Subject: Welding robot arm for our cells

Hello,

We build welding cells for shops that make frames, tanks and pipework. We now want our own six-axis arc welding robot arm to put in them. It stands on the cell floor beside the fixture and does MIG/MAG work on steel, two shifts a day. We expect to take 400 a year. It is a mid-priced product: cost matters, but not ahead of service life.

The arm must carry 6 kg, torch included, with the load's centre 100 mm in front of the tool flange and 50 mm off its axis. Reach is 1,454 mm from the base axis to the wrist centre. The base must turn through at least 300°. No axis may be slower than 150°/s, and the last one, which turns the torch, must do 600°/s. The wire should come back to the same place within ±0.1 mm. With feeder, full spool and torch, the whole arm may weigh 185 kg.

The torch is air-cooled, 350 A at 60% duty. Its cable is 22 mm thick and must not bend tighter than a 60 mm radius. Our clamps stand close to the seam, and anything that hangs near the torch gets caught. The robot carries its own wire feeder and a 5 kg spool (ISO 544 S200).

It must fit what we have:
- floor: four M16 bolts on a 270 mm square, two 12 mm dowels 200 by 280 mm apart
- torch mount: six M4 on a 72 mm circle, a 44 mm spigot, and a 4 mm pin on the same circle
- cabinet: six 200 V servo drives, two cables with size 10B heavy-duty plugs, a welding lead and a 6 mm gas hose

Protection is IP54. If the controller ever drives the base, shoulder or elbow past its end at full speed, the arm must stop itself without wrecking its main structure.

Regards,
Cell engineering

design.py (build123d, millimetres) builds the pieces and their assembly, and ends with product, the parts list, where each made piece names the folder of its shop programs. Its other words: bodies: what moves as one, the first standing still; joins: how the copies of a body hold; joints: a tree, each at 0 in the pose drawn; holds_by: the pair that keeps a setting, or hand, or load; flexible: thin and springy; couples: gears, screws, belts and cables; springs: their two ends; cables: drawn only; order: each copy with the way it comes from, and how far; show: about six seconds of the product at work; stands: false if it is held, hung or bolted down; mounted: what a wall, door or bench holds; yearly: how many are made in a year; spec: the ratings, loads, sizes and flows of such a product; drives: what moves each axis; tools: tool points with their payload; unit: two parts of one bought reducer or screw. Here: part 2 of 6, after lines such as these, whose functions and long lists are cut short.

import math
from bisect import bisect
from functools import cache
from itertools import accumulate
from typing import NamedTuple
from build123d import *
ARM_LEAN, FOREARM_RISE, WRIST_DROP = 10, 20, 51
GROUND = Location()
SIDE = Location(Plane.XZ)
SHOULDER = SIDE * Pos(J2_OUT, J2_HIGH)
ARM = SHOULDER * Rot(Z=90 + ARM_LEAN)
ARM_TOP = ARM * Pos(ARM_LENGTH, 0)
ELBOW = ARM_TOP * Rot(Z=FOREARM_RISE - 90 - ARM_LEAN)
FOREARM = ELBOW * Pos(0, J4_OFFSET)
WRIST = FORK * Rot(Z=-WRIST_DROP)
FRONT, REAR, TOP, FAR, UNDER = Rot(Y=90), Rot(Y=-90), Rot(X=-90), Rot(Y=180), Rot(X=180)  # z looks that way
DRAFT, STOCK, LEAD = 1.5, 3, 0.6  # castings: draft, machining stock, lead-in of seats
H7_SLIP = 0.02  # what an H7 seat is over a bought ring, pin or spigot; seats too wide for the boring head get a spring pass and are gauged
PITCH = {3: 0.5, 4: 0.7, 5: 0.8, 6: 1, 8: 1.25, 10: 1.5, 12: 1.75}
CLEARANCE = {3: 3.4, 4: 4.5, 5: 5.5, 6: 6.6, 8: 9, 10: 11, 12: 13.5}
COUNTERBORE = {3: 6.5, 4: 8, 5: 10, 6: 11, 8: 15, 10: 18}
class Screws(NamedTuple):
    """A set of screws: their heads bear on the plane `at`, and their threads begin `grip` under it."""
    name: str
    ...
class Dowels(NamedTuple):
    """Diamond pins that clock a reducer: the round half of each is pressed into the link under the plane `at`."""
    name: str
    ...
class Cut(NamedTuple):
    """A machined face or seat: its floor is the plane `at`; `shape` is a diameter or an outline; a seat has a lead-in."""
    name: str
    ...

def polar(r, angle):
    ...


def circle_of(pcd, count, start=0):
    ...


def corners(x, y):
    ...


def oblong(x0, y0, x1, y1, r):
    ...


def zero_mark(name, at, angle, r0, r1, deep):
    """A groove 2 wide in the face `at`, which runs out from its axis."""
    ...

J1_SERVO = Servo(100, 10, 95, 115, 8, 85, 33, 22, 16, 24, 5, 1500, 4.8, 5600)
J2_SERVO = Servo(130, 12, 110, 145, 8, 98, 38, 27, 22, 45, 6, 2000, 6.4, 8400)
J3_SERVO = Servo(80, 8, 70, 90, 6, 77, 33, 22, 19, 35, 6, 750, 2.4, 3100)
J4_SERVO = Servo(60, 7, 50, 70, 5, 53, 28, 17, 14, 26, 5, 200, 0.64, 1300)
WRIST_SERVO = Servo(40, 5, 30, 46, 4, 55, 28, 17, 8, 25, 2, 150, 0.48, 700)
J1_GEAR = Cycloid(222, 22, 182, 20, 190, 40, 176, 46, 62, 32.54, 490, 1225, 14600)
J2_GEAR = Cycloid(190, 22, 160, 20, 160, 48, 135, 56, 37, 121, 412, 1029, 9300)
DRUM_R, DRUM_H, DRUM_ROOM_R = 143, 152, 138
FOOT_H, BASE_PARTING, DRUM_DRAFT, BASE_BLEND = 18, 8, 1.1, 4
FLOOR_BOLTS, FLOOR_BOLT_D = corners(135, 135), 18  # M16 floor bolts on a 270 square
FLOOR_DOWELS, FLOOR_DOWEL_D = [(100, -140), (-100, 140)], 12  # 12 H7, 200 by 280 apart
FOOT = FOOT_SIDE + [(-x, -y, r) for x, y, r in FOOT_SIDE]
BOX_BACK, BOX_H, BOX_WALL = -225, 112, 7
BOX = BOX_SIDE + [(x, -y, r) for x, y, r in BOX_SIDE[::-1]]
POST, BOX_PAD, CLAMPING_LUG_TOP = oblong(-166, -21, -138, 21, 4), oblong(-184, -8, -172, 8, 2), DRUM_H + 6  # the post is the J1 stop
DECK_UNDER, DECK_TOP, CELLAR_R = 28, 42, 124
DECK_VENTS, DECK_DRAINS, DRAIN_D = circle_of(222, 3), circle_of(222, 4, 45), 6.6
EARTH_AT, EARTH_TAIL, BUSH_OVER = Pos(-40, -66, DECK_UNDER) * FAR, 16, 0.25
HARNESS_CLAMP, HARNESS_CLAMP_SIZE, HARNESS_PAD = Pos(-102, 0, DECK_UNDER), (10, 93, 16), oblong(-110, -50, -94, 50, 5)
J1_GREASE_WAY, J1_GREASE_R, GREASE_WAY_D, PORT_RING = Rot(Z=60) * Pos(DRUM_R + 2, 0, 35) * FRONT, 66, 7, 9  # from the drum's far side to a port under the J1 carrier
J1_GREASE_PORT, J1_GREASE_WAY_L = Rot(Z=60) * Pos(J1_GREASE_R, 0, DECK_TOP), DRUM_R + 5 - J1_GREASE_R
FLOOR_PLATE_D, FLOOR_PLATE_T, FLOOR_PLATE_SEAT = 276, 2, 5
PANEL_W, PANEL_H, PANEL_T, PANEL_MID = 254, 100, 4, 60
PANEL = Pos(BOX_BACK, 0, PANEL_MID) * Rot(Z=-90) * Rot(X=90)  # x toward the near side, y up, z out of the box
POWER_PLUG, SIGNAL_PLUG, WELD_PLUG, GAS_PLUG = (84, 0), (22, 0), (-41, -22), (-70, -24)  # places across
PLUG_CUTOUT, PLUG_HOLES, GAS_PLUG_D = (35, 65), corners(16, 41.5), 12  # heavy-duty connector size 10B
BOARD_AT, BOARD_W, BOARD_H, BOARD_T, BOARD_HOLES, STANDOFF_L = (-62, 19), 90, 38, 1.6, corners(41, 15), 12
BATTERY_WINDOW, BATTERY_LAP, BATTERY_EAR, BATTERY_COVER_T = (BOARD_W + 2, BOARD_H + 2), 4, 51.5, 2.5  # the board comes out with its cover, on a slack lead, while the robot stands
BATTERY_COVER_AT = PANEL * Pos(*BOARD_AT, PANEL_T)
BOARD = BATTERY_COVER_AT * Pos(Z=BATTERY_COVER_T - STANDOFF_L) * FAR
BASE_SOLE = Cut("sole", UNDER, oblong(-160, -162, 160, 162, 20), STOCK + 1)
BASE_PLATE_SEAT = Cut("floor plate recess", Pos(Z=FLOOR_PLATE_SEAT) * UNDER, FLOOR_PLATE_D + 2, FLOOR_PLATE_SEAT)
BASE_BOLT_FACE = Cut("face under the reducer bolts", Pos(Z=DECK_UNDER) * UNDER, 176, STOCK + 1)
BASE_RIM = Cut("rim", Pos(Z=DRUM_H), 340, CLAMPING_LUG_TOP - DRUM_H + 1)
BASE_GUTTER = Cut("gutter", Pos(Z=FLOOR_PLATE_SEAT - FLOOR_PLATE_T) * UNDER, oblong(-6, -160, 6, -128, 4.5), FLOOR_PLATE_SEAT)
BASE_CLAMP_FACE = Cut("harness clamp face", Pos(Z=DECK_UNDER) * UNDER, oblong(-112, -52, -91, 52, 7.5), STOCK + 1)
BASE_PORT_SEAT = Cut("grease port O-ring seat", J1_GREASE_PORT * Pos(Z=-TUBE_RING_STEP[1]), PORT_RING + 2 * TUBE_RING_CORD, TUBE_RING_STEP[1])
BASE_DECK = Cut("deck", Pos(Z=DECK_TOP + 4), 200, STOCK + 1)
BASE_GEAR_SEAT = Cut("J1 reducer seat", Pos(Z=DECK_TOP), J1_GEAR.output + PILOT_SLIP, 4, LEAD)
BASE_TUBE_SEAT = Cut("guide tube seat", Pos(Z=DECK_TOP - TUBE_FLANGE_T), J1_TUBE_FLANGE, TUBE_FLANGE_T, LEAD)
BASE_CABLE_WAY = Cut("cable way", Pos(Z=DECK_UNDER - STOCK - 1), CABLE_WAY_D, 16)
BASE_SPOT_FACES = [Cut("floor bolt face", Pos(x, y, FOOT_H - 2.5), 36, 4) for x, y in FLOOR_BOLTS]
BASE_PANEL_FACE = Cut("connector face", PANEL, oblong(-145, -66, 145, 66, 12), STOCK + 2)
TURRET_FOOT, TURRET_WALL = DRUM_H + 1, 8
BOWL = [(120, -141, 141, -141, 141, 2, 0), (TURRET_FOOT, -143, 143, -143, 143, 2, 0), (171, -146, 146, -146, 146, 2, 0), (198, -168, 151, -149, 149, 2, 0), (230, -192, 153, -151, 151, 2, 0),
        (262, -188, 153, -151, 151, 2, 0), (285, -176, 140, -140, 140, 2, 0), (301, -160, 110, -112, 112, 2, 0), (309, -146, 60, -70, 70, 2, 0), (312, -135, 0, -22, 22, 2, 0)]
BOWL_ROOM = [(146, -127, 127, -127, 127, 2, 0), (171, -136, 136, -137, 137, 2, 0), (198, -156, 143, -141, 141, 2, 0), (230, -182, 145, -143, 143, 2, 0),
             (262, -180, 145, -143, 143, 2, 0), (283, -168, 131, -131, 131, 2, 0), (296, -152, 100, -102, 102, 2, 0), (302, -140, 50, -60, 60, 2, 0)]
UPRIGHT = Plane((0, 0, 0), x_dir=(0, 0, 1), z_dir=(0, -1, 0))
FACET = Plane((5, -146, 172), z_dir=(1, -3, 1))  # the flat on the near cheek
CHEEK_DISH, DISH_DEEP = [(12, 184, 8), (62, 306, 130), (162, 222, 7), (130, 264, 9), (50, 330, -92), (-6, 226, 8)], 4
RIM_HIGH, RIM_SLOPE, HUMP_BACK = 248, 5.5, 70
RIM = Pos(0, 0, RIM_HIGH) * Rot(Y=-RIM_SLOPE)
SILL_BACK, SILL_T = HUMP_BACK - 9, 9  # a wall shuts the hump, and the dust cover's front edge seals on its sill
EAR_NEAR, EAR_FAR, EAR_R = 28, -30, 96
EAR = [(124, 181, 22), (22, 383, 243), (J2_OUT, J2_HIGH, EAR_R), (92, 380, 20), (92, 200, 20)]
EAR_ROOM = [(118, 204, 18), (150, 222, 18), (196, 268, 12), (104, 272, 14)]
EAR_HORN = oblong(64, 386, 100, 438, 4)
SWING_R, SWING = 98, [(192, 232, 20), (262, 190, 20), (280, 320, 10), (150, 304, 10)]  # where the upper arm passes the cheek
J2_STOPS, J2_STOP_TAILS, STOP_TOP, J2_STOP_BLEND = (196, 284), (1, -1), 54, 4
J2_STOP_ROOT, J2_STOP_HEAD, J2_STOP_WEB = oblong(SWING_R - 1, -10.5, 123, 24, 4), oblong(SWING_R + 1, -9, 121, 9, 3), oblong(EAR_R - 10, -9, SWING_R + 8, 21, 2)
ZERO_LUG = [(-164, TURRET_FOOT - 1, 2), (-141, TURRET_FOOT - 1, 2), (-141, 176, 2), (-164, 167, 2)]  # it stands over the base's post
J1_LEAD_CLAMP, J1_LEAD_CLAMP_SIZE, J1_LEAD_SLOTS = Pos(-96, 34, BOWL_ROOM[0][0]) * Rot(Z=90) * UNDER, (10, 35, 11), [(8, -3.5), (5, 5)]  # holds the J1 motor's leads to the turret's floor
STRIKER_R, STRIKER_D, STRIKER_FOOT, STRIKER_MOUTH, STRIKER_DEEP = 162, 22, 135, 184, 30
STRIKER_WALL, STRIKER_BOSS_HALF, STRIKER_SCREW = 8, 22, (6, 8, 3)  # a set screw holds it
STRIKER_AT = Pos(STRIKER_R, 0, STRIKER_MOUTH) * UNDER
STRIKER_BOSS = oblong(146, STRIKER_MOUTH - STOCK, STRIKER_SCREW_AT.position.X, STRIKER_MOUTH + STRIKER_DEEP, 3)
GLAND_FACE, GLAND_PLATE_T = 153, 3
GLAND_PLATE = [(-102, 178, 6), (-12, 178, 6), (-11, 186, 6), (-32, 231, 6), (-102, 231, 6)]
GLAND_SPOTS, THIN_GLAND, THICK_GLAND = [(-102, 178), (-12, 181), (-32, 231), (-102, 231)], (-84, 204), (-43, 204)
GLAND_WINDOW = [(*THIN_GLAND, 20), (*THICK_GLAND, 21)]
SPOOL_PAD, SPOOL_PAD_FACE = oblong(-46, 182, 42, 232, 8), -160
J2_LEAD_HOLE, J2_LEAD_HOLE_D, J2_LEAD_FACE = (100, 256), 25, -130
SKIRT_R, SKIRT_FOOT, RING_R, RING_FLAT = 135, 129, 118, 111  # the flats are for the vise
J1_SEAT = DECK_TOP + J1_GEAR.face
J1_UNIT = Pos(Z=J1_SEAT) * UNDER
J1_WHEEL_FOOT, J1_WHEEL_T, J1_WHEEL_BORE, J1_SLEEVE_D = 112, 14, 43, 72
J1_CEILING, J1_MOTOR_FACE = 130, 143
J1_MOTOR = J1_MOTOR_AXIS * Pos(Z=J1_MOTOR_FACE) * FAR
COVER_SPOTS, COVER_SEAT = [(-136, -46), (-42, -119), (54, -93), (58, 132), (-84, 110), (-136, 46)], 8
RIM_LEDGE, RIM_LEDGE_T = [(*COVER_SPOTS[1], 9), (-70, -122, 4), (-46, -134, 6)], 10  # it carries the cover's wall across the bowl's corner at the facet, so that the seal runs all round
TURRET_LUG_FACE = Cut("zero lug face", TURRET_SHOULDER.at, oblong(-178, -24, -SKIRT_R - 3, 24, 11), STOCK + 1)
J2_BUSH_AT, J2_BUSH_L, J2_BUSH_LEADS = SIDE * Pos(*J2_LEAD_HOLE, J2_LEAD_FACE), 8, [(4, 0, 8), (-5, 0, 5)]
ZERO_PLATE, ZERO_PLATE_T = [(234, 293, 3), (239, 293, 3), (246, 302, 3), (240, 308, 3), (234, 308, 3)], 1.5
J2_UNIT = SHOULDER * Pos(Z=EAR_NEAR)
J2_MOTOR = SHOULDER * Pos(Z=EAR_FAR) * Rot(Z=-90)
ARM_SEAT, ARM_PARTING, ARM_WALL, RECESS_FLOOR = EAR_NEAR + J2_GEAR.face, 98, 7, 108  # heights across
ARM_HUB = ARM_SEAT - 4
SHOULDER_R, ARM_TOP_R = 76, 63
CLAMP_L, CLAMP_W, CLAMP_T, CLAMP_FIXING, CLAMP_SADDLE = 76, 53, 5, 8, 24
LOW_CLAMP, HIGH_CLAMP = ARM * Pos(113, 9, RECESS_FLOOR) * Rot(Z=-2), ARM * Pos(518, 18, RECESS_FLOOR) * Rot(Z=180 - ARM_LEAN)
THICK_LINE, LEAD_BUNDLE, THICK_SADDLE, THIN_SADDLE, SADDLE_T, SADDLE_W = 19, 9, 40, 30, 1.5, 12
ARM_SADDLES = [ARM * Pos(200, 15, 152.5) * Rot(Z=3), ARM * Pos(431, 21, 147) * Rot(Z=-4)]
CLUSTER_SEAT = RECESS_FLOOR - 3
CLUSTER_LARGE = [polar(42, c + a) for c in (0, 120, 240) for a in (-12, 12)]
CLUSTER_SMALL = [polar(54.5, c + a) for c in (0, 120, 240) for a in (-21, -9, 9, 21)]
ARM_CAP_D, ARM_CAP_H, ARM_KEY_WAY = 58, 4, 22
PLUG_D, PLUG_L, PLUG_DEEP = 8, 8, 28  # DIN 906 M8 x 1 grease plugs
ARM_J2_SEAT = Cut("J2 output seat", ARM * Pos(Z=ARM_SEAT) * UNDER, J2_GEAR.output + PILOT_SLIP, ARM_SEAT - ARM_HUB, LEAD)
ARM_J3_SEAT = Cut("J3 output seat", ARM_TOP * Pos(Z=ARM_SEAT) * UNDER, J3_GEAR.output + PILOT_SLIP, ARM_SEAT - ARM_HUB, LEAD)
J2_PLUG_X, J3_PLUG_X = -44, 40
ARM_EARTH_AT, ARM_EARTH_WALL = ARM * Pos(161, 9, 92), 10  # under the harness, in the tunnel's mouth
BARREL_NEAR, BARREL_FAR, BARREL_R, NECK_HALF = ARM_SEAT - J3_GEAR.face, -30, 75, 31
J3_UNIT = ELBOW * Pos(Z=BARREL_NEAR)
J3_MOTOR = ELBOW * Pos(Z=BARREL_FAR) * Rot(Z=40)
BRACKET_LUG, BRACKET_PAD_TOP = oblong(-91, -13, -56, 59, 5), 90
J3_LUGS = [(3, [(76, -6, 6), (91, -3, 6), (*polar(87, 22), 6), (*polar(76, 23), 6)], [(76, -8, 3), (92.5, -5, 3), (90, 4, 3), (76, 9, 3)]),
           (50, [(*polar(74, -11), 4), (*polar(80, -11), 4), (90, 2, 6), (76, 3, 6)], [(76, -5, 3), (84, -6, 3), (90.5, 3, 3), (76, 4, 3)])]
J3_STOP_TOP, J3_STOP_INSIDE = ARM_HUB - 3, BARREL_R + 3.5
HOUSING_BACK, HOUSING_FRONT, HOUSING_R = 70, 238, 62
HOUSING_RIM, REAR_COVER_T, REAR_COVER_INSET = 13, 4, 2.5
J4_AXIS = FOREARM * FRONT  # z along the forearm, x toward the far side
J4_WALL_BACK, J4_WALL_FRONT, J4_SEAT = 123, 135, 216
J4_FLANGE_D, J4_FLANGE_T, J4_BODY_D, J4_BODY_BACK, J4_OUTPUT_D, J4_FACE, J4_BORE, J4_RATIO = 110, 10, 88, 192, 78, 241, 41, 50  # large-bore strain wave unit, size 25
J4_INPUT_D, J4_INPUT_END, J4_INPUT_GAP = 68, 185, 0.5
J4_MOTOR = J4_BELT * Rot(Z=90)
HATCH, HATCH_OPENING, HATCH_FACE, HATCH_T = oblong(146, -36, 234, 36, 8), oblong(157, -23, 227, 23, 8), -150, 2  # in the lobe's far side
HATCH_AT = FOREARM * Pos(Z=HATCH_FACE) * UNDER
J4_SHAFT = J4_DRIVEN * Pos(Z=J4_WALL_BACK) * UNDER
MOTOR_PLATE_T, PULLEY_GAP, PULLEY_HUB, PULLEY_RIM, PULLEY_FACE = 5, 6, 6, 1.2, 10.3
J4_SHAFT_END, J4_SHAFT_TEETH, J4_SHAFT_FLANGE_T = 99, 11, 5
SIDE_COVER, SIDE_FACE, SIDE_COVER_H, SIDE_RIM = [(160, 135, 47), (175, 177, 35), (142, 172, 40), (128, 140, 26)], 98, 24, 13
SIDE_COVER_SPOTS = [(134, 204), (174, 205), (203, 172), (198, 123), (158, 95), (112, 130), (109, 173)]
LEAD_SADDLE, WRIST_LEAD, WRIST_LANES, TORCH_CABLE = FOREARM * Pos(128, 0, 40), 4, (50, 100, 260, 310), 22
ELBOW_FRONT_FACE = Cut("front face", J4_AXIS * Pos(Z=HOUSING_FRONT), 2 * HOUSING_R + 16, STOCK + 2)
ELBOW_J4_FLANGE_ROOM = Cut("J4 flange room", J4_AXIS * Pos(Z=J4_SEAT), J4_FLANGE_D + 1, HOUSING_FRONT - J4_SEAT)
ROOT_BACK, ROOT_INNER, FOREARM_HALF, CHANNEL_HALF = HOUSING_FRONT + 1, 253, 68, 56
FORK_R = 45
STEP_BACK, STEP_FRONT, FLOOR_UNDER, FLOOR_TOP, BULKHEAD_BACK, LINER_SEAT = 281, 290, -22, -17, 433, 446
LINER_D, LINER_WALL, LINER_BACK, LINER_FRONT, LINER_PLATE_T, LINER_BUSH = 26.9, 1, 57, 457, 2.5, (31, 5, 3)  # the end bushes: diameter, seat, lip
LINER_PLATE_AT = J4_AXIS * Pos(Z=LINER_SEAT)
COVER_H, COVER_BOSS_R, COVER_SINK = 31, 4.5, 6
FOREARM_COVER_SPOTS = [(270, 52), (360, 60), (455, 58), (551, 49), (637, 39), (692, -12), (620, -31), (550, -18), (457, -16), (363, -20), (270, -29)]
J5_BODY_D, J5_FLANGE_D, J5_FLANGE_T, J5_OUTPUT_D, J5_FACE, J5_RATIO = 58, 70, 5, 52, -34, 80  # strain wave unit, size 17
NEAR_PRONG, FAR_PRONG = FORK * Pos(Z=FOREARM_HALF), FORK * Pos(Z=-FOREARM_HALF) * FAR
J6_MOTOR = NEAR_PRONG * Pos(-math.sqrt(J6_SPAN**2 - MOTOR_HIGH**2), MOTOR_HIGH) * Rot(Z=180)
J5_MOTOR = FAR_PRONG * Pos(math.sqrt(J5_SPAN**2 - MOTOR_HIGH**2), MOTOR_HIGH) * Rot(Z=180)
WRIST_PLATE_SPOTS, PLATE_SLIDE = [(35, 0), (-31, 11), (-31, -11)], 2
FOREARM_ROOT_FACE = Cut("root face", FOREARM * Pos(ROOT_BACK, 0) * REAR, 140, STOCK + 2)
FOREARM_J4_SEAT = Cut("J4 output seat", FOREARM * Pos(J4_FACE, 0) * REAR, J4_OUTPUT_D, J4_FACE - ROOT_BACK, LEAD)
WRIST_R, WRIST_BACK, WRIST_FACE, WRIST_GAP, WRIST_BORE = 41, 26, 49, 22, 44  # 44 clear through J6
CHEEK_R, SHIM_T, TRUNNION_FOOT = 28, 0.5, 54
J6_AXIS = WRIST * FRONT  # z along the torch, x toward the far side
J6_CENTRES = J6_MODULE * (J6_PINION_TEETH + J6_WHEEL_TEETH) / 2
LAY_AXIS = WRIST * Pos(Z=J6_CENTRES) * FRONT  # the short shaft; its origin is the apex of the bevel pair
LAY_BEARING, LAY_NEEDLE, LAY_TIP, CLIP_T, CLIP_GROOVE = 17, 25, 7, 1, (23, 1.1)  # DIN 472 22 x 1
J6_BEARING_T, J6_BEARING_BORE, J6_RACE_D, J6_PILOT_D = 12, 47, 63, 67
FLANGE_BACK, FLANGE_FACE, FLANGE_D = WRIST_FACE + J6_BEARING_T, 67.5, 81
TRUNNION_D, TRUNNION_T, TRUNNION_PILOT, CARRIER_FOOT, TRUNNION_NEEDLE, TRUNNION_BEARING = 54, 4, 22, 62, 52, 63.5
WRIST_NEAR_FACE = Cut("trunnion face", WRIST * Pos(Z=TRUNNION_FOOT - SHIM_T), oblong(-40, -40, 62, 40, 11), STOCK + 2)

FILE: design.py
WRIST_TRUNNION_SEAT = Cut("trunnion seat", WRIST * Pos(Z=J6_CENTRES), TRUNNION_PILOT, TRUNNION_FOOT - SHIM_T - J6_CENTRES, 0.4)
WRIST_FAR_FACE = Cut("J5 face", WRIST * Pos(Z=J5_FACE - 2) * FAR, J5_BODY_D + 4, 6)
WRIST_J5_SEAT = Cut("J5 output seat", WRIST * Pos(Z=J5_FACE) * FAR, J5_OUTPUT_D, 2, 0.4)

# ---------------------------------------------------------------- welding gear
BRACKET_T, BRACKET_BEND = 4, 4
FEEDER_FOOT = BRACKET_PAD_TOP + BRACKET_T
BRACKET_BACK, BRACKET_FRONT, BRACKET_WIDE, BRACKET_TONGUE = -179, -59, -95, (1, 27)
BRACKET_HOLES = [(-171, 74, 4), (-169, 64, 4.5), (-137, 74, 4), (-103, 74, 4), (-109, 64, 4.5), (-109, 26, 5)]
FEEDER_INLET, FEEDER_OUTLET = -172, 15
FEEDER_STUD_D, FEEDER_STUD_L, FEEDER_WASHER, FEEDER_LUG_NUT, FEEDER_LUG_OFFSET = 8, 14, (8.2, 14.8, 2), (8, 13, 6.8), 14
FEEDER_STUD = Pos(-34, -16) * Rot(X=90) * Rot(Z=63)  # on the stud's shoulder, x along the lug
SPOOL_T, SPOOL_TILT = 5, 19
SPOOL_MOUNT = SIDE * Pos(-52, 359, SPOOL_PAD_FACE) * Rot(Z=SPOOL_TILT)  # origin on the spool's axis, in the bracket's near face
SPOOL_BRACKET_W, SPOOL_BRACKET_TOP, SPOOL_ARM, SPOOL_ARM_H, SPOOL_ROOF = 116, 179, -118, 31, 80
SPOOL_D, SPOOL_W, SPOOL_BORE, DRIVE_HOLE_D, DRIVE_HOLE_R = 200, 55, 50.5, 10, 44.5  # ISO 544 S200
BACK_PLATE_D, BACK_PLATE_T = 234, 1.5
SPOOL_AXIS = SPOOL_MOUNT * Pos(Z=-SPOOL_T) * FAR
# The spool is locked to a carrier that turns on the hub. A spring presses the carrier on the felt with 25 N, for 0.5 Nm and 9 N in the wire; its nut sets 17 to 35 N.
HUB_D, HUB_FLANGE, HUB_FLANGE_T, HUB_L, HUB_PLATE_T, FELT_T = 30, 76, 12, 122, 3, 3
SPOOL_CARRIER_D, SPOOL_CARRIER_FLANGE, SPOOL_CARRIER_T, SPOOL_CARRIER_END, SPOOL_NUT = 50, 108, 8, 89, (60, 8)
FELT_AT = BACK_PLATE_T + HUB_FLANGE_T
SPOOL_FOOT = FELT_AT + FELT_T + SPOOL_CARRIER_T
SPRING_WIRE, SPRING_D, SPRING_COILS, SPRING_FREE, SPRING_FITTED, BRAKE_WASHER, BRAKE_NUT = 2.5, 40, 3, 29, 19, (30.2, 42, 1), (44, 10)
SPRING_AT = SPOOL_CARRIER_END + BRAKE_WASHER[2]
FINE_PITCH, HUB_THREAD_L, CARRIER_THREAD_L = 1.5, 22, 13
SPOOL_COVER_R, SPOOL_COVER_H, SPOOL_COVER_T = 131, 112, 1.5
COVER_PIN_R, COVER_PIN_D, COVER_PIN_HOLE, COVER_PIN_L, COVER_NOTCH = SPOOL_COVER_R - 1, 6, 5.9, 20, 10  # a pin behind the bracket keys the cover by a notch in its rim
COUPLING = SPOOL_MOUNT * Pos(-92, SPOOL_BRACKET_TOP, -SPOOL_T - SPOOL_FOOT - SPOOL_W / 2) * TOP

# ---------------------------------------------------------------- screws
# Screws of reducers, motors and the wrist are class 12.9 with zinc flake, the others 8.8; all go in with medium thread locker.
# Those whose heads bear on the aluminium links, which come from the foundry in temper T6, are tightened as 8.8: 230 MPa under the head, and twice the peak torque by friction.
J1_CARRIER = Screws("J1 carrier screw", Pos(Z=DECK_UNDER) * UNDER, circle_of(136, 6, 30), 12, 35, DECK_TOP - DECK_UNDER)
J1_CASE = Screws("J1 case screw", J1_UNIT * Pos(Z=J1_GEAR.thick), circle_of(208, 8, 22.5), 10, 40, J1_GEAR.thick)
J1_WHEEL_SCREWS = Screws("J1 wheel screw", Pos(Z=J1_WHEEL_FOOT + 8), circle_of(56, 6), 5, 12, 6)
HARNESS_SCREWS = Screws("Harness clamp screw", HARNESS_CLAMP * Pos(Z=-HARNESS_CLAMP_SIZE[2]) * UNDER, [(0, -42), (0, 42)], 4, 22, HARNESS_CLAMP_SIZE[2])
J1_LEAD_SCREWS = Screws("J1 lead clamp screw", J1_LEAD_CLAMP * Pos(Z=-J1_LEAD_CLAMP_SIZE[2]) * UNDER, [(0, -12.5), (0, 12.5)], 4, 18, J1_LEAD_CLAMP_SIZE[2])
EARTH_SCREW = Screws("Earth screw", EARTH_AT * Pos(Z=1), [(0, 0)], 5, 8, 1)
ARM_EARTH_SCREW = EARTH_SCREW._replace(name="Arm earth screw", at=ARM_EARTH_AT * Pos(Z=EARTH_SCREW.grip))
FLOOR_PLATE_SCREWS = Screws("Floor plate screw", Pos(Z=FLOOR_PLATE_SEAT - FLOOR_PLATE_T) * UNDER, circle_of(262, 6, 30), 4, 10, FLOOR_PLATE_T, "ISO7380")
PANEL_SCREWS = Screws("Connector plate screw", PANEL * Pos(Z=PANEL_T), corners(121, 44) + [(x, y) for x in (53, -7) for y in (44, -44)] + [(121, 0), (-121, 0)], 4, 12, PANEL_T)
PLUG_SCREWS = Screws("Connector screw", PANEL * Pos(Z=PANEL_T + 4), [(x + u, y + v) for x, y in (POWER_PLUG, SIGNAL_PLUG) for u, v in PLUG_HOLES], 4, 10, 4)
BASE_RELIEFS = [Cut("room for the connector screws", PANEL * Pos(x, y, -3), 6, 3) for x, y in PLUG_SCREWS.spots]
BATTERY_SCREWS = Screws("Battery cover screw", BATTERY_COVER_AT * Pos(Z=BATTERY_COVER_T), [(BATTERY_EAR, 0), (-BATTERY_EAR, 0)], 4, 6, BATTERY_COVER_T)
BOARD_SCREWS = Screws("Board screw", BOARD * Pos(Z=BOARD_T), BOARD_HOLES, 3, 6, BOARD_T)
COVER_SCREWS = Screws("Dust cover screw", RIM * Pos(Z=COVER_SEAT), COVER_SPOTS, 5, 16, COVER_SEAT)
GLAND_PLATE_SCREWS = Screws("Gland plate screw", SIDE * Pos(Z=GLAND_FACE + GLAND_PLATE_T), GLAND_SPOTS, 4, 12, GLAND_PLATE_T, "ISO7380")
THICK_GLAND_SCREWS = Screws("Flanged gland screw", SIDE * Pos(*THICK_GLAND, GLAND_FACE + GLAND_PLATE_T + 5), circle_of(37, 6, 30), 3, 8, 5, "ISO7380")
ZERO_SCREWS = Screws("Zero plate screw", SIDE * Pos(Z=EAR_NEAR + ZERO_PLATE_T), [(235, 295), (236, 306)], 3, 6, ZERO_PLATE_T, "ISO7380")
J2_CASE = Screws("J2 case screw", J2_UNIT * Pos(Z=J2_GEAR.thick), circle_of(175, 16, 14), 8, 35, J2_GEAR.thick)
J2_LARGE = Screws("J2 output screw M8", ARM * Pos(Z=CLUSTER_SEAT), CLUSTER_LARGE, 8, 35, CLUSTER_SEAT - ARM_SEAT)
J2_SMALL = Screws("J2 output screw M6", ARM * Pos(Z=CLUSTER_SEAT), CLUSTER_SMALL, 6, 35, CLUSTER_SEAT - ARM_SEAT)
J3_CARRIER = Screws("J3 carrier screw", ARM_TOP * Pos(Z=ARM_SEAT - 48) * UNDER, circle_of(72, 6, 30), 10, 60, 48)
J3_CASE = Screws("J3 case screw", J3_UNIT * Pos(Z=-48) * FAR, circle_of(133, 12, 15), 6, 60, 48)
CLAMP_SCREWS = [Screws(name, at * Pos(Z=CLAMP_T), [(CLAMP_FIXING, -21), (CLAMP_FIXING, 21)], 5, 12, CLAMP_T) for name, at in (("Lower clamp screw", LOW_CLAMP), ("Upper clamp screw", HIGH_CLAMP))]
THICK_SADDLE_SCREWS = [Screws(name, at * Pos(Z=CLAMP_T + SADDLE_T), corners(CLAMP_SADDLE, THICK_SADDLE / 2), 4, 6, SADDLE_T, "ISO7380") for name, at in (("Lower harness screw", LOW_CLAMP), ("Upper harness screw", HIGH_CLAMP))]
THIN_SADDLE_SCREWS = [Screws(name, at * Pos(Z=SADDLE_T), [(0, -THIN_SADDLE / 2), (0, THIN_SADDLE / 2)], 4, 8, SADDLE_T, "ISO7380") for name, at in zip(("Lower saddle screw", "Upper saddle screw"), ARM_SADDLES)]
ARM_DRAINS = [(at.position.X, at.position.Y, ARM_HUB) for s in THIN_SADDLE_SCREWS for at in s.places(ARM)]
LEAD_SADDLE_SCREWS = Screws("Lead saddle screw", LEAD_SADDLE * Pos(Z=SADDLE_T), THIN_SADDLE_SCREWS[0].spots, 4, 6, SADDLE_T, "ISO7380")
SIDE_COVER_SCREWS = Screws("Side cover screw", ELBOW * Pos(Z=SIDE_FACE + 12), SIDE_COVER_SPOTS, 4, 20, 12)
REAR_COVER_SCREWS = Screws("Rear cover screw", J4_AXIS * Pos(Z=HOUSING_BACK - REAR_COVER_T) * UNDER, [polar(54, a) for a in (100, 157, 203, 260)] + [(70, 52), (70, -52), (131, 42), (131, -42)], 4, 12, REAR_COVER_T, "ISO7380")
HATCH_SCREWS = Screws("Hatch screw", HATCH_AT * Pos(190, 0, HATCH_T), corners(33, 29.5), 4, 10, HATCH_T, "ISO7380")
J4_CASE = Screws("J4 case screw", J4_AXIS * Pos(Z=J4_SEAT + J4_FLANGE_T), circle_of(99, 12, 15), 4, 18, J4_FLANGE_T)
J4_INPUT = Screws("J4 input screw", J4_SHAFT * Pos(Z=J4_INPUT_END - J4_SHAFT_FLANGE_T) * UNDER, circle_of(61, 6), 3, 10, J4_SHAFT_FLANGE_T)
J4_OUTPUT = Screws("J4 output screw", J4_AXIS * Pos(Z=ROOT_INNER), circle_of(62, 8, 22.5), 5, 20, ROOT_INNER - J4_FACE)
ACCESS_PLUG = (10, 8, 5)  # DIN 906 M10 x 1; they shut the driver's way to the two J4 output screws under the floor
ACCESS_PLUGS = [J4_AXIS * Pos(x, y, STEP_FRONT) for x, y in J4_OUTPUT.spots if y < FLOOR_UNDER]
LINER_SCREWS = Screws("Liner plate screw", LINER_PLATE_AT * Pos(Y=11, Z=LINER_PLATE_T), corners(38.5, 24), 4, 10, LINER_PLATE_T)
J4_PLATE_SCREWS = Screws("J4 plate screw", J4_MOTOR * Pos(Z=MOTOR_PLATE_T), corners(40.5, 16), 4, 12, MOTOR_PLATE_T)
WRIST_PLATE_SCREWS = [Screws(name, at * Pos(Z=MOTOR_PLATE_T), WRIST_PLATE_SPOTS, 4, 12, MOTOR_PLATE_T) for name, at in (("J6 plate screw", J6_MOTOR), ("J5 plate screw", J5_MOTOR))]
PRONG_SCREWS = [Screws(name, at * Pos(Z=J5_FLANGE_T), circle_of(64, 8, 22.5), 3, 12, J5_FLANGE_T) for name, at in (("Carrier screw", NEAR_PRONG), ("J5 case screw", FAR_PRONG))]
FOREARM_COVER_SCREWS = [Screws("Near cover screw", FOREARM * Pos(Z=FOREARM_HALF + COVER_H - COVER_SINK), FOREARM_COVER_SPOTS, 3, 30, COVER_H - COVER_SINK),
                        Screws("Far cover screw", FOREARM * Pos(Z=COVER_SINK - COVER_H - FOREARM_HALF) * UNDER, [(x, -y) for x, y in FOREARM_COVER_SPOTS], 3, 30, COVER_H - COVER_SINK)]
J5_OUTPUT = Screws("J5 output screw", WRIST * Pos(Z=-WRIST_GAP), [polar(22, a) for a in (60, 90, 120, 240, 270, 300)], 4, 18, -WRIST_GAP - J5_FACE)
TRUNNION_SCREWS = Screws("Trunnion screw", WRIST * Pos(Z=TRUNNION_FOOT + TRUNNION_T), J5_OUTPUT.spots, 5, 12, TRUNNION_T + SHIM_T, "ISO7380")  # their holes are the driver's way to the J5 output screws
J6_RING = Screws("J6 bearing screw", J6_AXIS * Pos(Z=FLANGE_BACK - 3.2), circle_of(74, 6, 30), 3, 16, J6_BEARING_T - 3.2)
FLANGE_SCREWS = Screws("Flange screw", J6_AXIS * Pos(Z=FLANGE_FACE - 3.5), circle_of(55, 6), 3, 25, FLANGE_FACE - 3.5 - WRIST_FACE)
TORCH_SCREWS = Screws("Torch screw", J6_AXIS * Pos(Z=FLANGE_FACE + 3), circle_of(72, 6, 30), 4, 8, 3)
TORCH_DOWEL, TORCH_DOWEL_D, TORCH_DOWEL_L = (36, 0), 4, 8
BEVEL_SCREW = Screws("Bevel screw", LAY_AXIS * Pos(Z=LAY_TIP - 2) * UNDER, [(0, 0)], 3, 8, 2, "ISO7380")
J1_END_SCREW = Screws("J1 pinion screw", J1_MOTOR * Pos(Z=J1_SERVO.reach + 2.2), [(0, 0)], 5, 12, 2.2)
J2_END_SCREW = Screws("J2 input screw", J2_MOTOR * Pos(Z=J2_SERVO.reach + 58), [(0, 0)], 6, 70, 58)
J3_END_SCREW = Screws("J3 input screw", J3_MOTOR * Pos(Z=J3_SERVO.reach + 68), [(0, 0)], 6, 80, 68)

BRACKET_SCREWS = Screws("Feeder bracket screw", J3_UNIT * Pos(Z=BRACKET_T), [(-83, y) for y in (-2, 24, 50)], 5, 16, BRACKET_T, "ISO7380")
VALVE_SCREWS = Screws("Valve screw", ELBOW * Pos(0, FEEDER_FOOT + 2) * TOP, [(-8, -19), (-8, 19)], 6, 16, BRACKET_T + 2)
FEEDER_SCREWS = Screws("Feeder screw", ELBOW * Pos(0, FEEDER_FOOT + 10) * TOP, [(x, y) for x in (-161, -66) for y in (-24, 82)], 6, 20, 10 + BRACKET_T)
SPOOL_BRACKET_SCREWS = Screws("Spool bracket screw", SIDE * Pos(-2, 207, SPOOL_PAD_FACE - SPOOL_T) * FAR, corners(32, 15), 8, 16, SPOOL_T)
HUB_SCREWS = Screws("Spool hub screw", SPOOL_MOUNT * Pos(Z=HUB_PLATE_T), circle_of(59, 3, 60), 5, 20, HUB_PLATE_T + SPOOL_T + BACK_PLATE_T, "ISO7380")
DRIVE_SCREW = Screws("Spool drive screw", SPOOL_AXIS * Pos(Z=SPOOL_FOOT), [(DRIVE_HOLE_R, 0)], 5, 8, 0)  # its head is the pin that turns with the spool
SPOOL_KNOB = Screws("Spool knob", SPOOL_AXIS * Pos(Z=HUB_L + SPOOL_COVER_T), [(0, 0)], 10, 20, SPOOL_COVER_T)


def motor_screws(name, motor, place, length, count=4):
    return Screws(name, place * Pos(Z=-motor.flange) * UNDER, circle_of(motor.pcd, count, 45), motor.screw, length, motor.flange)


J1_MOTOR_SCREWS = motor_screws("J1 motor screw", J1_SERVO, J1_MOTOR, 20)
J2_MOTOR_SCREWS = motor_screws("J2 motor screw", J2_SERVO, J2_MOTOR, 25)
J3_MOTOR_SCREWS = motor_screws("J3 motor screw", J3_SERVO, J3_MOTOR, 18)
J4_MOTOR_SCREWS = motor_screws("J4 motor screw", J4_SERVO, J4_MOTOR, 12)
J5_MOTOR_SCREWS = motor_screws("J5 motor screw", WRIST_SERVO, J5_MOTOR, 10, 2)
J6_MOTOR_SCREWS = motor_screws("J6 motor screw", WRIST_SERVO, J6_MOTOR, 10, 2)
GREASE_PLUGS = {"turret": [Pos(-40, -45, BOWL_ROOM[0][0]), SHOULDER * Pos(0, 71, EAR_FAR) * FAR], "base": [J1_GREASE_WAY],
                "arm": [ARM * Pos(J2_PLUG_X, 0, RECESS_FLOOR), ARM_TOP * Pos(J3_PLUG_X, 0, RECESS_FLOOR + ARM_CAP_H)], "elbow": [J3_MOTOR * Pos(-48, 0) * FAR]}  # an inlet and an outlet on opposite sides of each reducer

# ---------------------------------------------------------------- dowels and zero marks, but for the holes in the J2 flange and the wrist's J5 mark
# Seats centre each reducer, so one diamond pin clocks each case and output: its lands lie across the radius, along which it is free
DIAMOND_LAND, DIAMOND_FLANK = 0.25, 30  # a land's share of the diameter, and the flanks' angle; the head is SLIP under size
DIAMOND_PRESS = 0.02  # what the ground shank is over its reamed H7 hole
J1_CARRIER_DOWEL = Dowels("J1 carrier dowel", BASE_GEAR_SEAT.at, [(68, 0)], 8, 16)
J1_CASE_DOWEL = Dowels("J1 case dowel", J1_UNIT, [(104, 0)], 8, 16)
J2_FLANGE_HOLES = Dowels("J2 case dowel", J2_UNIT, circle_of(175, 2, 25), 6, 16)  # the reducer is sold with two, and one stays empty
J2_CASE_DOWEL = J2_FLANGE_HOLES._replace(spots=J2_FLANGE_HOLES.spots[:1])
J2_OUTPUT_DOWEL = Dowels("J2 output dowel", ARM_J2_SEAT.at, [polar(52, 60)], 8, 16)
J3_CARRIER_DOWEL = Dowels("J3 carrier dowel", ARM_J3_SEAT.at, [(-36, 0)], 8, 16)
J3_CASE_DOWEL = Dowels("J3 case dowel", J3_UNIT, [(0, -66.5)], 6, 16)
J4_CASE_DOWEL = Dowels("J4 case dowel", ELBOW_J4_FLANGE_ROOM.at, [(49.5, 0)], 4, 10)
J4_OUTPUT_DOWEL = Dowels("J4 output dowel", FOREARM_J4_SEAT.at, [(31, 0)], 4, 10)
J5_CASE_DOWEL = Dowels("J5 case dowel", FAR_PRONG, [(32, 0)], 3, 8)
J5_OUTPUT_DOWEL = Dowels("J5 output dowel", WRIST_J5_SEAT.at, [(-20, 0)], 4, 10)
DOWELS = {"Base": [J1_CARRIER_DOWEL], "Turret": [J1_CASE_DOWEL, J2_CASE_DOWEL], "Upper arm": [J2_OUTPUT_DOWEL, J3_CARRIER_DOWEL], "Elbow housing": [J3_CASE_DOWEL, J4_CASE_DOWEL],
          "Forearm": [J4_OUTPUT_DOWEL, J5_CASE_DOWEL], "Wrist body": [J5_OUTPUT_DOWEL]}
# Each axis has two marks, which line up in the pose as drawn. They give the motor's turn; its encoder gives the rest.
BASE_MARK, TURRET_J1_MARK = zero_mark("J1 mark", BASE_RIM.at, 180, 160, 168, 3), zero_mark("J1 mark", TURRET_LUG_FACE.at, 180, 160, 168, 3)
TURRET_J2_MARK = zero_mark("J2 mark", SHOULDER * Pos(Z=STOP_TOP), J2_STOPS[1], SWING_R - 2, SWING_R + 8, 1)
ARM_J2_MARK = zero_mark("J2 mark", SHOULDER * Pos(Z=ARM_HUB) * UNDER, -J2_STOPS[1], SHOULDER_R - 5, SHOULDER_R + 2, 3)
ARM_J3_MARK = zero_mark("J3 mark", ELBOW * Pos(Z=ARM_HUB) * UNDER, -J3_LUGS[1][0], ARM_TOP_R - 7, ARM_TOP_R + 2, 3)
ELBOW_J3_MARK = zero_mark("J3 mark", ELBOW * Pos(Z=J3_STOP_TOP), J3_LUGS[1][0], BARREL_R + 2, BARREL_R + 12, 1)
ELBOW_J4_MARK, FOREARM_J4_MARK = (zero_mark("J4 mark", face.at, 90, HOUSING_R - 2.5, HOUSING_R + 3, 3) for face in (ELBOW_FRONT_FACE, FOREARM_ROOT_FACE))
FOREARM_J5_MARK, WRIST_J5_MARK = zero_mark("J5 mark", NEAR_PRONG, -WRIST_DROP, FORK_R - 1, FORK_R + 3, 6), zero_mark("J5 mark", WRIST_NEAR_FACE.at, 0, 34, 54, 1)
WRIST_J6_MARK, FLANGE_MARK = (zero_mark("J6 mark", J6_AXIS * Pos(Z=face), 60, WRIST_R - 1, WRIST_R + 3, 2.5) for face in (WRIST_FACE, FLANGE_FACE))


# ---------------------------------------------------------------- shapes
def tangents(circles, inset=0.0):
    """Round circles (x, y, r) anticlockwise, r < 0 for a hollow: for each, its radius and the normals where the outline comes and leaves."""
    normals = []
    for (x0, y0, r0), (x1, y1, r1) in zip(circles, [*circles[1:], circles[0]]):
        normals.append(math.atan2(y1 - y0, x1 - x0) - math.acos((r0 - r1) / math.hypot(x1 - x0, y1 - y0)))
    return [(x, y, r - inset, normals[k - 1], normals[k]) for k, (x, y, r) in enumerate(circles)]


def outline(circles, inset=0.0, z=0.0):
    """The face inside arcs and their tangents."""
    arcs = []
    for x, y, r, a, b in tangents(circles, inset):
        turn = (b - a) % math.tau - math.tau * (r < 0)
        arcs.append([Vector(x + r * math.cos(t), y + r * math.sin(t), z) for t in (a, a + turn / 2, b)])
    return Face(Wire([e for arc, following in zip(arcs, arcs[1:] + arcs[:1]) for e in (Edge.make_three_point_arc(*arc), Edge.make_line(arc[2], following[0]))]))


def slab(circles, z0, z1, edge=0.0, inset=0.0, draft=DRAFT, at=GROUND):
    """An outline drawn out from z0 to z1 with draft, its far edge rounded."""
    shrink = abs(z1 - z0) * math.tan(math.radians(draft))
    with BuildPart() as part:
        if draft:
            loft([outline(circles, inset, z0), outline(circles, inset + shrink, z1)], ruled=True)
        else:
            extrude(outline(circles, inset, z0), z1 - z0, dir=(0, 0, 1))
        if edge:
            fillet(part.faces().sort_by(Axis.Z)[-1 if z1 > z0 else 0].edges(), edge)
    return at * part.part.solid()


def boss(r, z0, z1, at=GROUND, draft=DRAFT):
    """A round boss from z0 to z1 that narrows by its draft."""
    plane = Plane((0, 0, z0), z_dir=(0, 0, 1 if z1 > z0 else -1))
    tip = r - abs(z1 - z0) * math.tan(math.radians(draft))
    return at * (Solid.make_cone(r, tip, abs(z1 - z0), plane) if draft else Solid.make_cylinder(r, abs(z1 - z0), plane))


def rod(d, z0, z1, at=GROUND):
    return boss(d / 2, z0, z1, at, 0)


def block(x0, y0, z0, x1, y1, z1, at=GROUND):
    return at * Solid.make_box(x1 - x0, y1 - y0, z1 - z0, Plane((x0, y0, z0)))


def turned(profile, at=GROUND):
    """A solid of revolution about z from its half section (r, z)."""
    return at * Solid.revolve(Face(Wire.make_polygon([(r, 0, z) for r, z in profile])), 360, Axis.Z)


def blend(shape, radius):
    """Joins a shape to the part being built, with a fillet where they meet."""
    add(shape)
    fillet(edges(Select.NEW), radius)


def machine(piece, *cuts):
    """Cuts faces and seats into the part being built, which stands at `piece`."""
    for cut in cuts:
        at = piece.inverse() * cut.at
        if isinstance(cut.shape, list):
            add(slab(cut.shape, 0, cut.depth, draft=0, at=at), mode=Mode.SUBTRACT)
        else:
            r, mouth = cut.shape / 2, [(cut.shape / 2 + cut.lead, cut.depth)] if cut.lead else []
            add(turned([(0, 0), (r, 0), (r, cut.depth - cut.lead), *mouth, (0, cut.depth)], at), mode=Mode.SUBTRACT)


def tapped(d, depth, at, pitch=None):
    """A blind tapped hole: the thread at its major diameter, and the tap drill's run beyond it."""
    pitch = pitch or PITCH[d]
    core, end = round(d - pitch + 0.01, 1) / 2, depth + 2 * pitch
    return turned([(0, 0.5), (0, -end), (core, -end), (core, -depth), (d / 2, -depth), (d / 2, 0.5)], at)


def ream_drill(d):
    return round(d - (0.2 if d <= 13 else 0.5), 1)


def reamed(d, depth, at):
    """A blind H7 hole, and the drill's run and point beyond it."""
    core = ream_drill(d) / 2
    return turned([(0, 0.5), (0, -depth - 2 - 0.6 * core), (core, -depth - 2), (core, -depth - 1), (d / 2, -depth - 1), (d / 2, 0.5)], at)


def thread_depth(screws):
    return screws.length - screws.grip + 2 * PITCH[screws.d]


def tap(piece, *sets, through=0):
    """Tapped holes for these screws: blind, or through a wall of that thickness."""
    add([rod(s.d, -through, 0.5, at) if through else tapped(s.d, thread_depth(s), at) for s in sets for at in s.places(piece, s.grip)], mode=Mode.SUBTRACT)


def drill(piece, *sets, sink=0):
    """Clearance holes for these screws, counterbored `sink` above their heads' faces."""
    for s in sets:
        add([rod(CLEARANCE[s.d], -s.grip - 0.5, 0.5, at) for at in s.places(piece)], mode=Mode.SUBTRACT)
        if sink:
            add([rod(COUNTERBORE[s.d], 0, sink, at) for at in s.places(piece)], mode=Mode.SUBTRACT)


def ream(piece, *sets):
    """A link's holes for these dowels."""
    add([reamed(s.d, s.length / 2, at) for s in sets for at in s.places(piece)], mode=Mode.SUBTRACT)


def dowel_holes(piece, dowels, deep=0):
    """A reducer's sliding holes for them."""
    add([rod(dowels.d + H7_SLIP, -0.5, deep or dowels.length / 2 + 1, at) for at in dowels.places(piece)], mode=Mode.SUBTRACT)


def plug_holes(piece, places):
    add([rod(PLUG_D, -PLUG_DEEP, 1, piece.inverse() * at) for at in places], mode=Mode.SUBTRACT)


def section(x, y0, y1, z0, z1, n, mid, slope, side):
    """The outline across X at x: y0 to y1 wide at height mid, z0 to z1 high. n: 2 an ellipse, 3 full, 6 nearly square; (above, below) if they differ, or (at y1, at y0) in a half shell. Both halves lean in from mid by slope, the draft."""
    y, half, edges, pair = (y0 + y1) / 2, (y1 - y0) / 2, [], n if isinstance(n, tuple) else (n, n)
    for high, power in zip((z1 - mid, z0 - mid), pair):
        if abs(high) < 1e-6:
            edges.append(Edge.make_line((x, y1, mid), (x, y0, mid)))
            continue
        lean = min(slope * abs(high), 0.6 * half)
        turns = [k * math.pi / 400 for k in range(401)]
        powers = [pair[k > 200] if side else power for k in range(401)]
        rise = [abs(math.sin(t)) ** (2 / powers[k]) if 0 < k < 400 else 0 for k, t in enumerate(turns)]
        fine = [Vector(x, y + (half - lean * r) * math.copysign(abs(math.cos(t)) ** (2 / p), math.cos(t)), mid + high * r) for t, r, p in zip(turns, rise, powers)]
        run = [0, *accumulate((b - a).length for a, b in zip(fine, fine[1:]))]
        spots = [(bisect(run, s := run[-1] * k / 12) - 1, s) for k in range(1, 12)]
        points = [fine[0], *(fine[i] + (fine[i + 1] - fine[i]) * ((s - run[i]) / (run[i + 1] - run[i])) for i, s in spots), fine[-1]]
        ways = [Vector(0, -lean, way * high).normalized() * (run[-1] / 12) for way in (1, -1)]
        edges.append(Edge.make_spline(points, ways, parameters=list(range(13)), scale=False))
    return Wire([edges[side < 0], Edge.make_line((x, y0, mid), (x, y1, mid))] if side else edges)


def rounded(s, depth, how):
    """Rows that close the end s over depth: a "dome", a barrel about "y" or "z" (which narrows at its tip, for draft), or "flat" with an edge of that radius."""
    x, y0, y1, z0, z1, n, mid = s
    y, out = (y0 + y1) / 2, []
    for f in (0.12, 0.2, 0.3, 0.4, 0.5, 0.6, 0.7, 0.8, 0.87, 0.93, 0.97, 0.99, 1):
        fy, fz = {"dome": (f, f), "y": (1, f), "z": (f, 1 - (1 - f) ** 4 * 1.3), "flat": (1, 1)}[how]
        edge = abs(depth) * (1 - f) * (how == "flat")
        out.append((x + depth * (1 - math.sqrt(1 - f * f)), y + (y0 - y) * fy + edge, y + (y1 - y) * fy - edge, mid + (z0 - mid) * fz + edge, mid + (z1 - mid) * fz - edge, n, mid))
    return out


def even(rows):
    """Rows at even steps, on curves that pass through the given ones and never overshoot them: a loft through uneven sections bulges."""
    flat = [(*r[:5], *(r[5] if isinstance(r[5], tuple) else (r[5], r[5])), r[6]) for r in rows]
    steps = [math.hypot(b[0] - a[0], max(abs(v - u) for u, v in zip(a[1:5], b[1:5]))) for a, b in zip(flat, flat[1:])]
    rates = [[(v - u) / h for u, v in zip(a, b)] for a, b, h in zip(flat, flat[1:], steps)]
    slopes = [rates[0], *([2 * p * q / (p + q) if p * q > 0 else 0 for p, q in zip(a, b)] for a, b in zip(rates, rates[1:])), rates[-1]]
    out, count = [], min(max(round(sum(steps) / 15), 20), 40)
    for i in range(count):
        s, k = i * sum(steps) / (count - 1), 0
        while k < len(steps) - 1 and s > steps[k]:
            s, k = s - steps[k], k + 1
        t, h = s / steps[k], steps[k]
        r = [(1 + 2 * t) * (1 - t) ** 2 * a + t * (1 - t) ** 2 * h * p + t * t * (3 - 2 * t) * b + t * t * (t - 1) * h * q for a, b, p, q in zip(flat[k], flat[k + 1], slopes[k], slopes[k + 1])]
        out.append((*r[:5], (r[5], r[6]), r[7]))
    return out


def laid(rows, wall, start, end, past):
    rows = [(*r[:5], r[5] if len(r) > 5 else 2.5, r[6] if len(r) > 6 else (r[3] + r[4]) / 2) for r in rows]
    if wall:
        slope = lambda k, i: (rows[min(k + 1, len(rows) - 1)][i] - rows[max(k - 1, 0)][i]) / (rows[min(k + 1, len(rows) - 1)][0] - rows[max(k - 1, 0)][0])
        rows = [(r[0], *(r[i] + wall * math.hypot(1, slope(k, i)) * (1 if i % 2 else -1) for i in range(1, 5)), *r[5:]) for k, r in enumerate(rows)]
    for way, how in ((1, start), (-1, end)):
        first, rest = (rows[0], rows[1:]) if way > 0 else (rows[-1], rows[-2::-1])
        first = (first[0] + way * (wall if how else -past * bool(wall)), *first[1:])
        rows = ((rounded(first, way * max(how[0] - wall, 1), how[1]) if how else [first]) + rest)[::way]
    return even(rows)


def body(rows, wall=0.0, start=None, end=None, side=0, past=1.0, draft=1.5, at=Plane.XY):
    """A smooth solid along X through rows (x, y0, y1, z0, z1, n, mid); n and mid may be left off; mid = z0 (a flat bottom) is for solid bodies with square or dome ends only.
    start, end: (depth, "dome", "y", "z" or "flat") closes that end inside the first or last x, round or with an edge radius, and the next row lies further in than depth; None cuts it square and leaves it open.
    With wall: the room inside, which runs past an open end. side: 1 or -1 gives only what lies above or below mid; a room then reaches 1 past it, so that a half shell is the one less the other. at: where X, Y and Z lie."""
    rows = [(*r[:6], r[6] - side * bool(wall)) for r in laid(rows, wall, start, end, past)]
    near = [(rows[max(k - 1, 0)], rows[min(k + 1, len(rows) - 1)]) for k in range(len(rows))]
    steep = [min(math.hypot(1, max(abs(b[1] - a[1]), abs(b[2] - a[2])) / (b[0] - a[0])), 4) for a, b in near]
    return Solid.make_loft([at * section(*r, math.tan(math.radians(draft)) * s, side) for r, s in zip(rows, steep)])


# ---------------------------------------------------------------- castings: the skin with its stock, the cored room, then what is machined
def clamping_lugs():
    """The base is screwed down on these while its sole is milled; they go with the rim's stock."""
    return [slab(oblong(98, -22, DRUM_R - 2, 22, 4), DRUM_H + 1, CLAMPING_LUG_TOP, at=Rot(Z=math.degrees(math.atan2(y, x)))) for x, y in DECK_VENTS]


def foot_blend():
    """The blend between drum and foot, which runs out at the foot's sides."""
    r = DRUM_R + 3 - (FOOT_H + BASE_BLEND - BASE_PARTING) * math.tan(math.radians(DRUM_DRAFT)) + BASE_BLEND - 0.05
    with BuildPart() as cove:
        add(rod(2 * r, FOOT_H - 1, FOOT_H + BASE_BLEND))
        with Locations((0, 0, FOOT_H + BASE_BLEND + 0.05)):
            Torus(r, BASE_BLEND, mode=Mode.SUBTRACT)
        add(slab(FOOT, FOOT_H - 2, FOOT_H + 2 * BASE_BLEND, inset=2), mode=Mode.INTERSECT)
    return cove.part


@cache
def base_skin():
    with BuildPart() as skin:
        add(boss(DRUM_R + 3, BASE_PARTING, DRUM_H + STOCK, draft=DRUM_DRAFT))
        blend(slab(BOX, BASE_PARTING, BOX_H, edge=4, draft=DRUM_DRAFT), 8)
        blend(slab(POST, BOX_H - 4, DRUM_H + STOCK), BASE_BLEND)
        add(slab(FOOT, BASE_PARTING, FOOT_H, edge=2.5))
        add([foot_blend(), slab(BOX_PAD, BOX_H - 2, BOX_H + 2, edge=0.5)])
        add(slab(FOOT, BASE_PARTING, -STOCK))
        add(clamping_lugs())
    return skin.part


@cache
def base_room():
    with BuildPart() as room:
        add(slab(BOX, BASE_PARTING + 6, BOX_H - BOX_WALL, inset=BOX_WALL, draft=0))
        add(rod(2 * DRUM_R + 4, 0, DRUM_H), mode=Mode.SUBTRACT)
        add(block(BOX_BACK - 20, -150, 0, BOX_BACK + 14, 150, DRUM_H), mode=Mode.SUBTRACT)
        add(slab(oblong(-114, -38, 114, 40, 6), -15, 18, draft=0, at=PANEL))  # the opening behind the connector plate
        add(block(-160, -56, BASE_PARTING + 6, -100, 56, DECK_UNDER + 2))  # the way from the box under the deck
        add(turned([(0, -10), (CELLAR_R, -10), (CELLAR_R, DECK_UNDER + 2), (86, DECK_UNDER + 2), (84, DECK_UNDER - STOCK), (19, DECK_UNDER - STOCK), (19, DECK_TOP + 4 + STOCK),
                    (96, DECK_TOP + 4 + STOCK), (98, DECK_TOP - 1), (DRUM_ROOM_R, DECK_TOP - 1), (DRUM_ROOM_R, DRUM_H + 20), (0, DRUM_H + 20)]))
        add([rod(22, DECK_UNDER, DECK_TOP, Pos(*p)) for p in DECK_VENTS])
        add([*clamping_lugs(), slab(HARNESS_PAD, DECK_UNDER + 3, DECK_UNDER - STOCK), rod(16, -60, -3, J1_GREASE_WAY)], mode=Mode.SUBTRACT)
    return room.part


def make_base():
    with BuildPart() as base:
        add(base_skin())
        add(base_room(), mode=Mode.SUBTRACT)
        machine(GROUND, BASE_SOLE, BASE_PLATE_SEAT, BASE_BOLT_FACE, BASE_RIM, BASE_DECK, BASE_GEAR_SEAT, BASE_TUBE_SEAT, BASE_CABLE_WAY, BASE_PANEL_FACE, *BASE_SPOT_FACES)
        machine(GROUND, BASE_GUTTER, BASE_CLAMP_FACE, BASE_PORT_SEAT, BASE_MARK, *BASE_RELIEFS)
        with Locations(*[(x, y, FOOT_H + 1) for x, y in FLOOR_BOLTS]):
            Hole(FLOOR_BOLT_D / 2, FOOT_H + 1)
        with Locations(*[(x, y, FOOT_H + 1) for x, y in FLOOR_DOWELS]):
            Hole(FLOOR_DOWEL_D / 2, FOOT_H + 1)
        with Locations(*[(x, y, DECK_TOP) for x, y in DECK_DRAINS]):
            Hole(DRAIN_D / 2, DECK_TOP - DECK_UNDER)
        drill(GROUND, J1_CARRIER)
        tap(GROUND, FLOOR_PLATE_SCREWS, PANEL_SCREWS, HARNESS_SCREWS, EARTH_SCREW)
        ream(GROUND, *DOWELS["Base"])
        point = turned([(0, 0), (0, -0.3 * GREASE_WAY_D), (GREASE_WAY_D / 2, 0)], J1_GREASE_WAY * Pos(Z=-J1_GREASE_WAY_L))
        add([rod(GREASE_WAY_D, -J1_GREASE_WAY_L, 0, J1_GREASE_WAY), point, rod(GREASE_WAY_D, -GREASE_WAY_D, 0, J1_GREASE_PORT)], mode=Mode.SUBTRACT)
        plug_holes(GROUND, GREASE_PLUGS["base"])
    return base.part


def beyond_facet(inset=0):
    return block(-400, -400, -inset, 400, 400, 200, Location(FACET))


def swing_room(side, grow=0):
    """What is kept free round the J2 flange and for the upper arm, on the near (1) or far (-1) side of the ear."""
    start = (EAR_NEAR - STOCK - grow) if side > 0 else (EAR_FAR + STOCK + grow)
    return [boss(SWING_R + grow, start + 2 * side * STOCK * (not grow), side * 170, SHOULDER, -DRAFT), slab(SWING, start, side * 170, inset=-grow, draft=-DRAFT, at=SIDE)]


def j2_stop(tail):
    """A block with an upright face for the pin; its tail falls to the ear, anticlockwise (1) or clockwise (-1) of it."""
    with BuildPart() as stop:
        loft([outline(J2_STOP_ROOT), outline(J2_STOP_ROOT, 0.7, EAR_NEAR + STOCK), outline(J2_STOP_HEAD, 0, STOP_TOP)], ruled=True)
        fillet(stop.faces().sort_by(Axis.Z)[-1].edges(), 2)
        add(slab(J2_STOP_ROOT, 0, -8, edge=1.5))
        add(slab(J2_STOP_WEB, 0, EAR_NEAR + STOCK))
    return stop.part if tail > 0 else mirror(stop.part, Plane.XZ, mode=Mode.PRIVATE)


@cache
def turret_skin():
    with BuildPart() as skin:
        add(body(BOWL, draft=0, at=UPRIGHT))
        split(bisect_by=Plane.XY.offset(TURRET_FOOT - STOCK), keep=Keep.TOP)
        blend(boss(J2_LEAD_HOLE_D / 2 + 7, -80, J2_LEAD_FACE, SIDE * Pos(*J2_LEAD_HOLE)), 4)
        blend(slab(SPOOL_PAD, 0, SPOOL_PAD_FACE - STOCK, inset=-4, at=SIDE), 5)
        add(beyond_facet(), mode=Mode.SUBTRACT)
        add(beyond_facet(DISH_DEEP) & slab(CHEEK_DISH, 170, 50, inset=-2, at=SIDE), mode=Mode.SUBTRACT)
        for shape in swing_room(1) + swing_room(-1):
            add(shape, mode=Mode.SUBTRACT)
        add(slab(GLAND_PLATE, 0, GLAND_FACE + STOCK, inset=-5, at=SIDE))
        add(block(-200, -200, STOCK, HUMP_BACK + 1, 200, 120, RIM), mode=Mode.SUBTRACT)
        add(slab(EAR, 0, EAR_NEAR - 2, edge=5, at=SIDE))
        add(slab(EAR, 0, EAR_FAR + 2, edge=5, at=SIDE))
        for angle, tail in zip(J2_STOPS, J2_STOP_TAILS):
            blend(SHOULDER * Rot(Z=angle) * j2_stop(tail), J2_STOP_BLEND)
        add([boss(EAR_R - 1, 10, EAR_NEAR + STOCK, SHOULDER), boss(88, -10, EAR_FAR - STOCK, SHOULDER)])
        add([slab(EAR_HORN, 0, z, edge=2.5, at=SIDE) for z in (13, -13)])
        add([slab(STRIKER_BOSS, 0, z, edge=2, at=SIDE) for z in (STRIKER_BOSS_HALF, -STRIKER_BOSS_HALF)])
        add([slab(ZERO_LUG, 0, z, edge=1.5, at=SIDE) for z in (13, -13)])
        add(slab(ZERO_PLATE, 0, EAR_NEAR + STOCK, inset=-2, at=SIDE))
        add(turned([(0, J1_SEAT - STOCK), (RING_R, J1_SEAT - STOCK), (RING_R, SKIRT_FOOT - 10), (SKIRT_R, SKIRT_FOOT), (SKIRT_R, TURRET_FOOT + 2), (0, TURRET_FOOT + 2)]))
        add([block(-60, RING_FLAT, 0, 60, 140, SKIRT_FOOT - 11, Rot(Z=turn)) for turn in (0, 180)], mode=Mode.SUBTRACT)
    return skin.part

@cache
def turret_room():
    with BuildPart() as room:
        add(body(BOWL_ROOM, draft=0, at=UPRIGHT))
        add(beyond_facet(TURRET_WALL + DISH_DEEP - 1), mode=Mode.SUBTRACT)
        for shape in swing_room(1, TURRET_WALL) + swing_room(-1, TURRET_WALL):
            add(shape, mode=Mode.SUBTRACT)
        add(rod(2 * EAR_R, -40, 40, SHOULDER), mode=Mode.SUBTRACT)
        add([turned([(0, -32), (2, -32), (10, -18), (10, 12), (0, 12)], at) for at in COVER_SCREWS.places(below=COVER_SEAT)], mode=Mode.SUBTRACT)  # bosses for the cover
        add(slab(RIM_LEDGE, -RIM_LEDGE_T, 12, draft=0, at=RIM), mode=Mode.SUBTRACT)
        add([rod(22, -26, 0, at) for at in SPOOL_BRACKET_SCREWS.places(below=SPOOL_T)], mode=Mode.SUBTRACT)
        add(rod(J2_LEAD_HOLE_D + 12, -20, J2_BUSH_L + 5, J2_BUSH_AT), mode=Mode.SUBTRACT)
        add(slab(EAR_ROOM, EAR_FAR + 11, EAR_NEAR - 11, draft=0, at=SIDE))
        add(block(SILL_BACK, -200, -SILL_T, HUMP_BACK + TURRET_WALL, 200, 120, RIM), mode=Mode.SUBTRACT)
        add(slab([(0, 0, STRIKER_BOSS_HALF), (30, 0, STRIKER_BOSS_HALF)], 20, -STRIKER_DEEP - 14, edge=4, draft=0, at=STRIKER_AT), mode=Mode.SUBTRACT)  # the stop pin's socket
        add(slab(GLAND_WINDOW, 80, GLAND_FACE + 10, draft=0, at=SIDE))
        add(rod(J2_LEAD_HOLE_D, -160, -60, SIDE * Pos(*J2_LEAD_HOLE)))
        add(turned([(0, J1_SEAT - 10), (88, J1_SEAT - 10), (88, J1_CEILING - 6), (85, J1_CEILING - STOCK), (18, J1_CEILING - STOCK), (18, TURRET_FOOT), (0, TURRET_FOOT)]))  # the J1 gear room
        add(turned([(0, EAR_FAR - 10), (19, EAR_FAR - 10), (19, -6), (74, -6), (77, -3), (77, EAR_NEAR + 10), (0, EAR_NEAR + 10)], SHOULDER))  # the J2 grease room
    return room.part
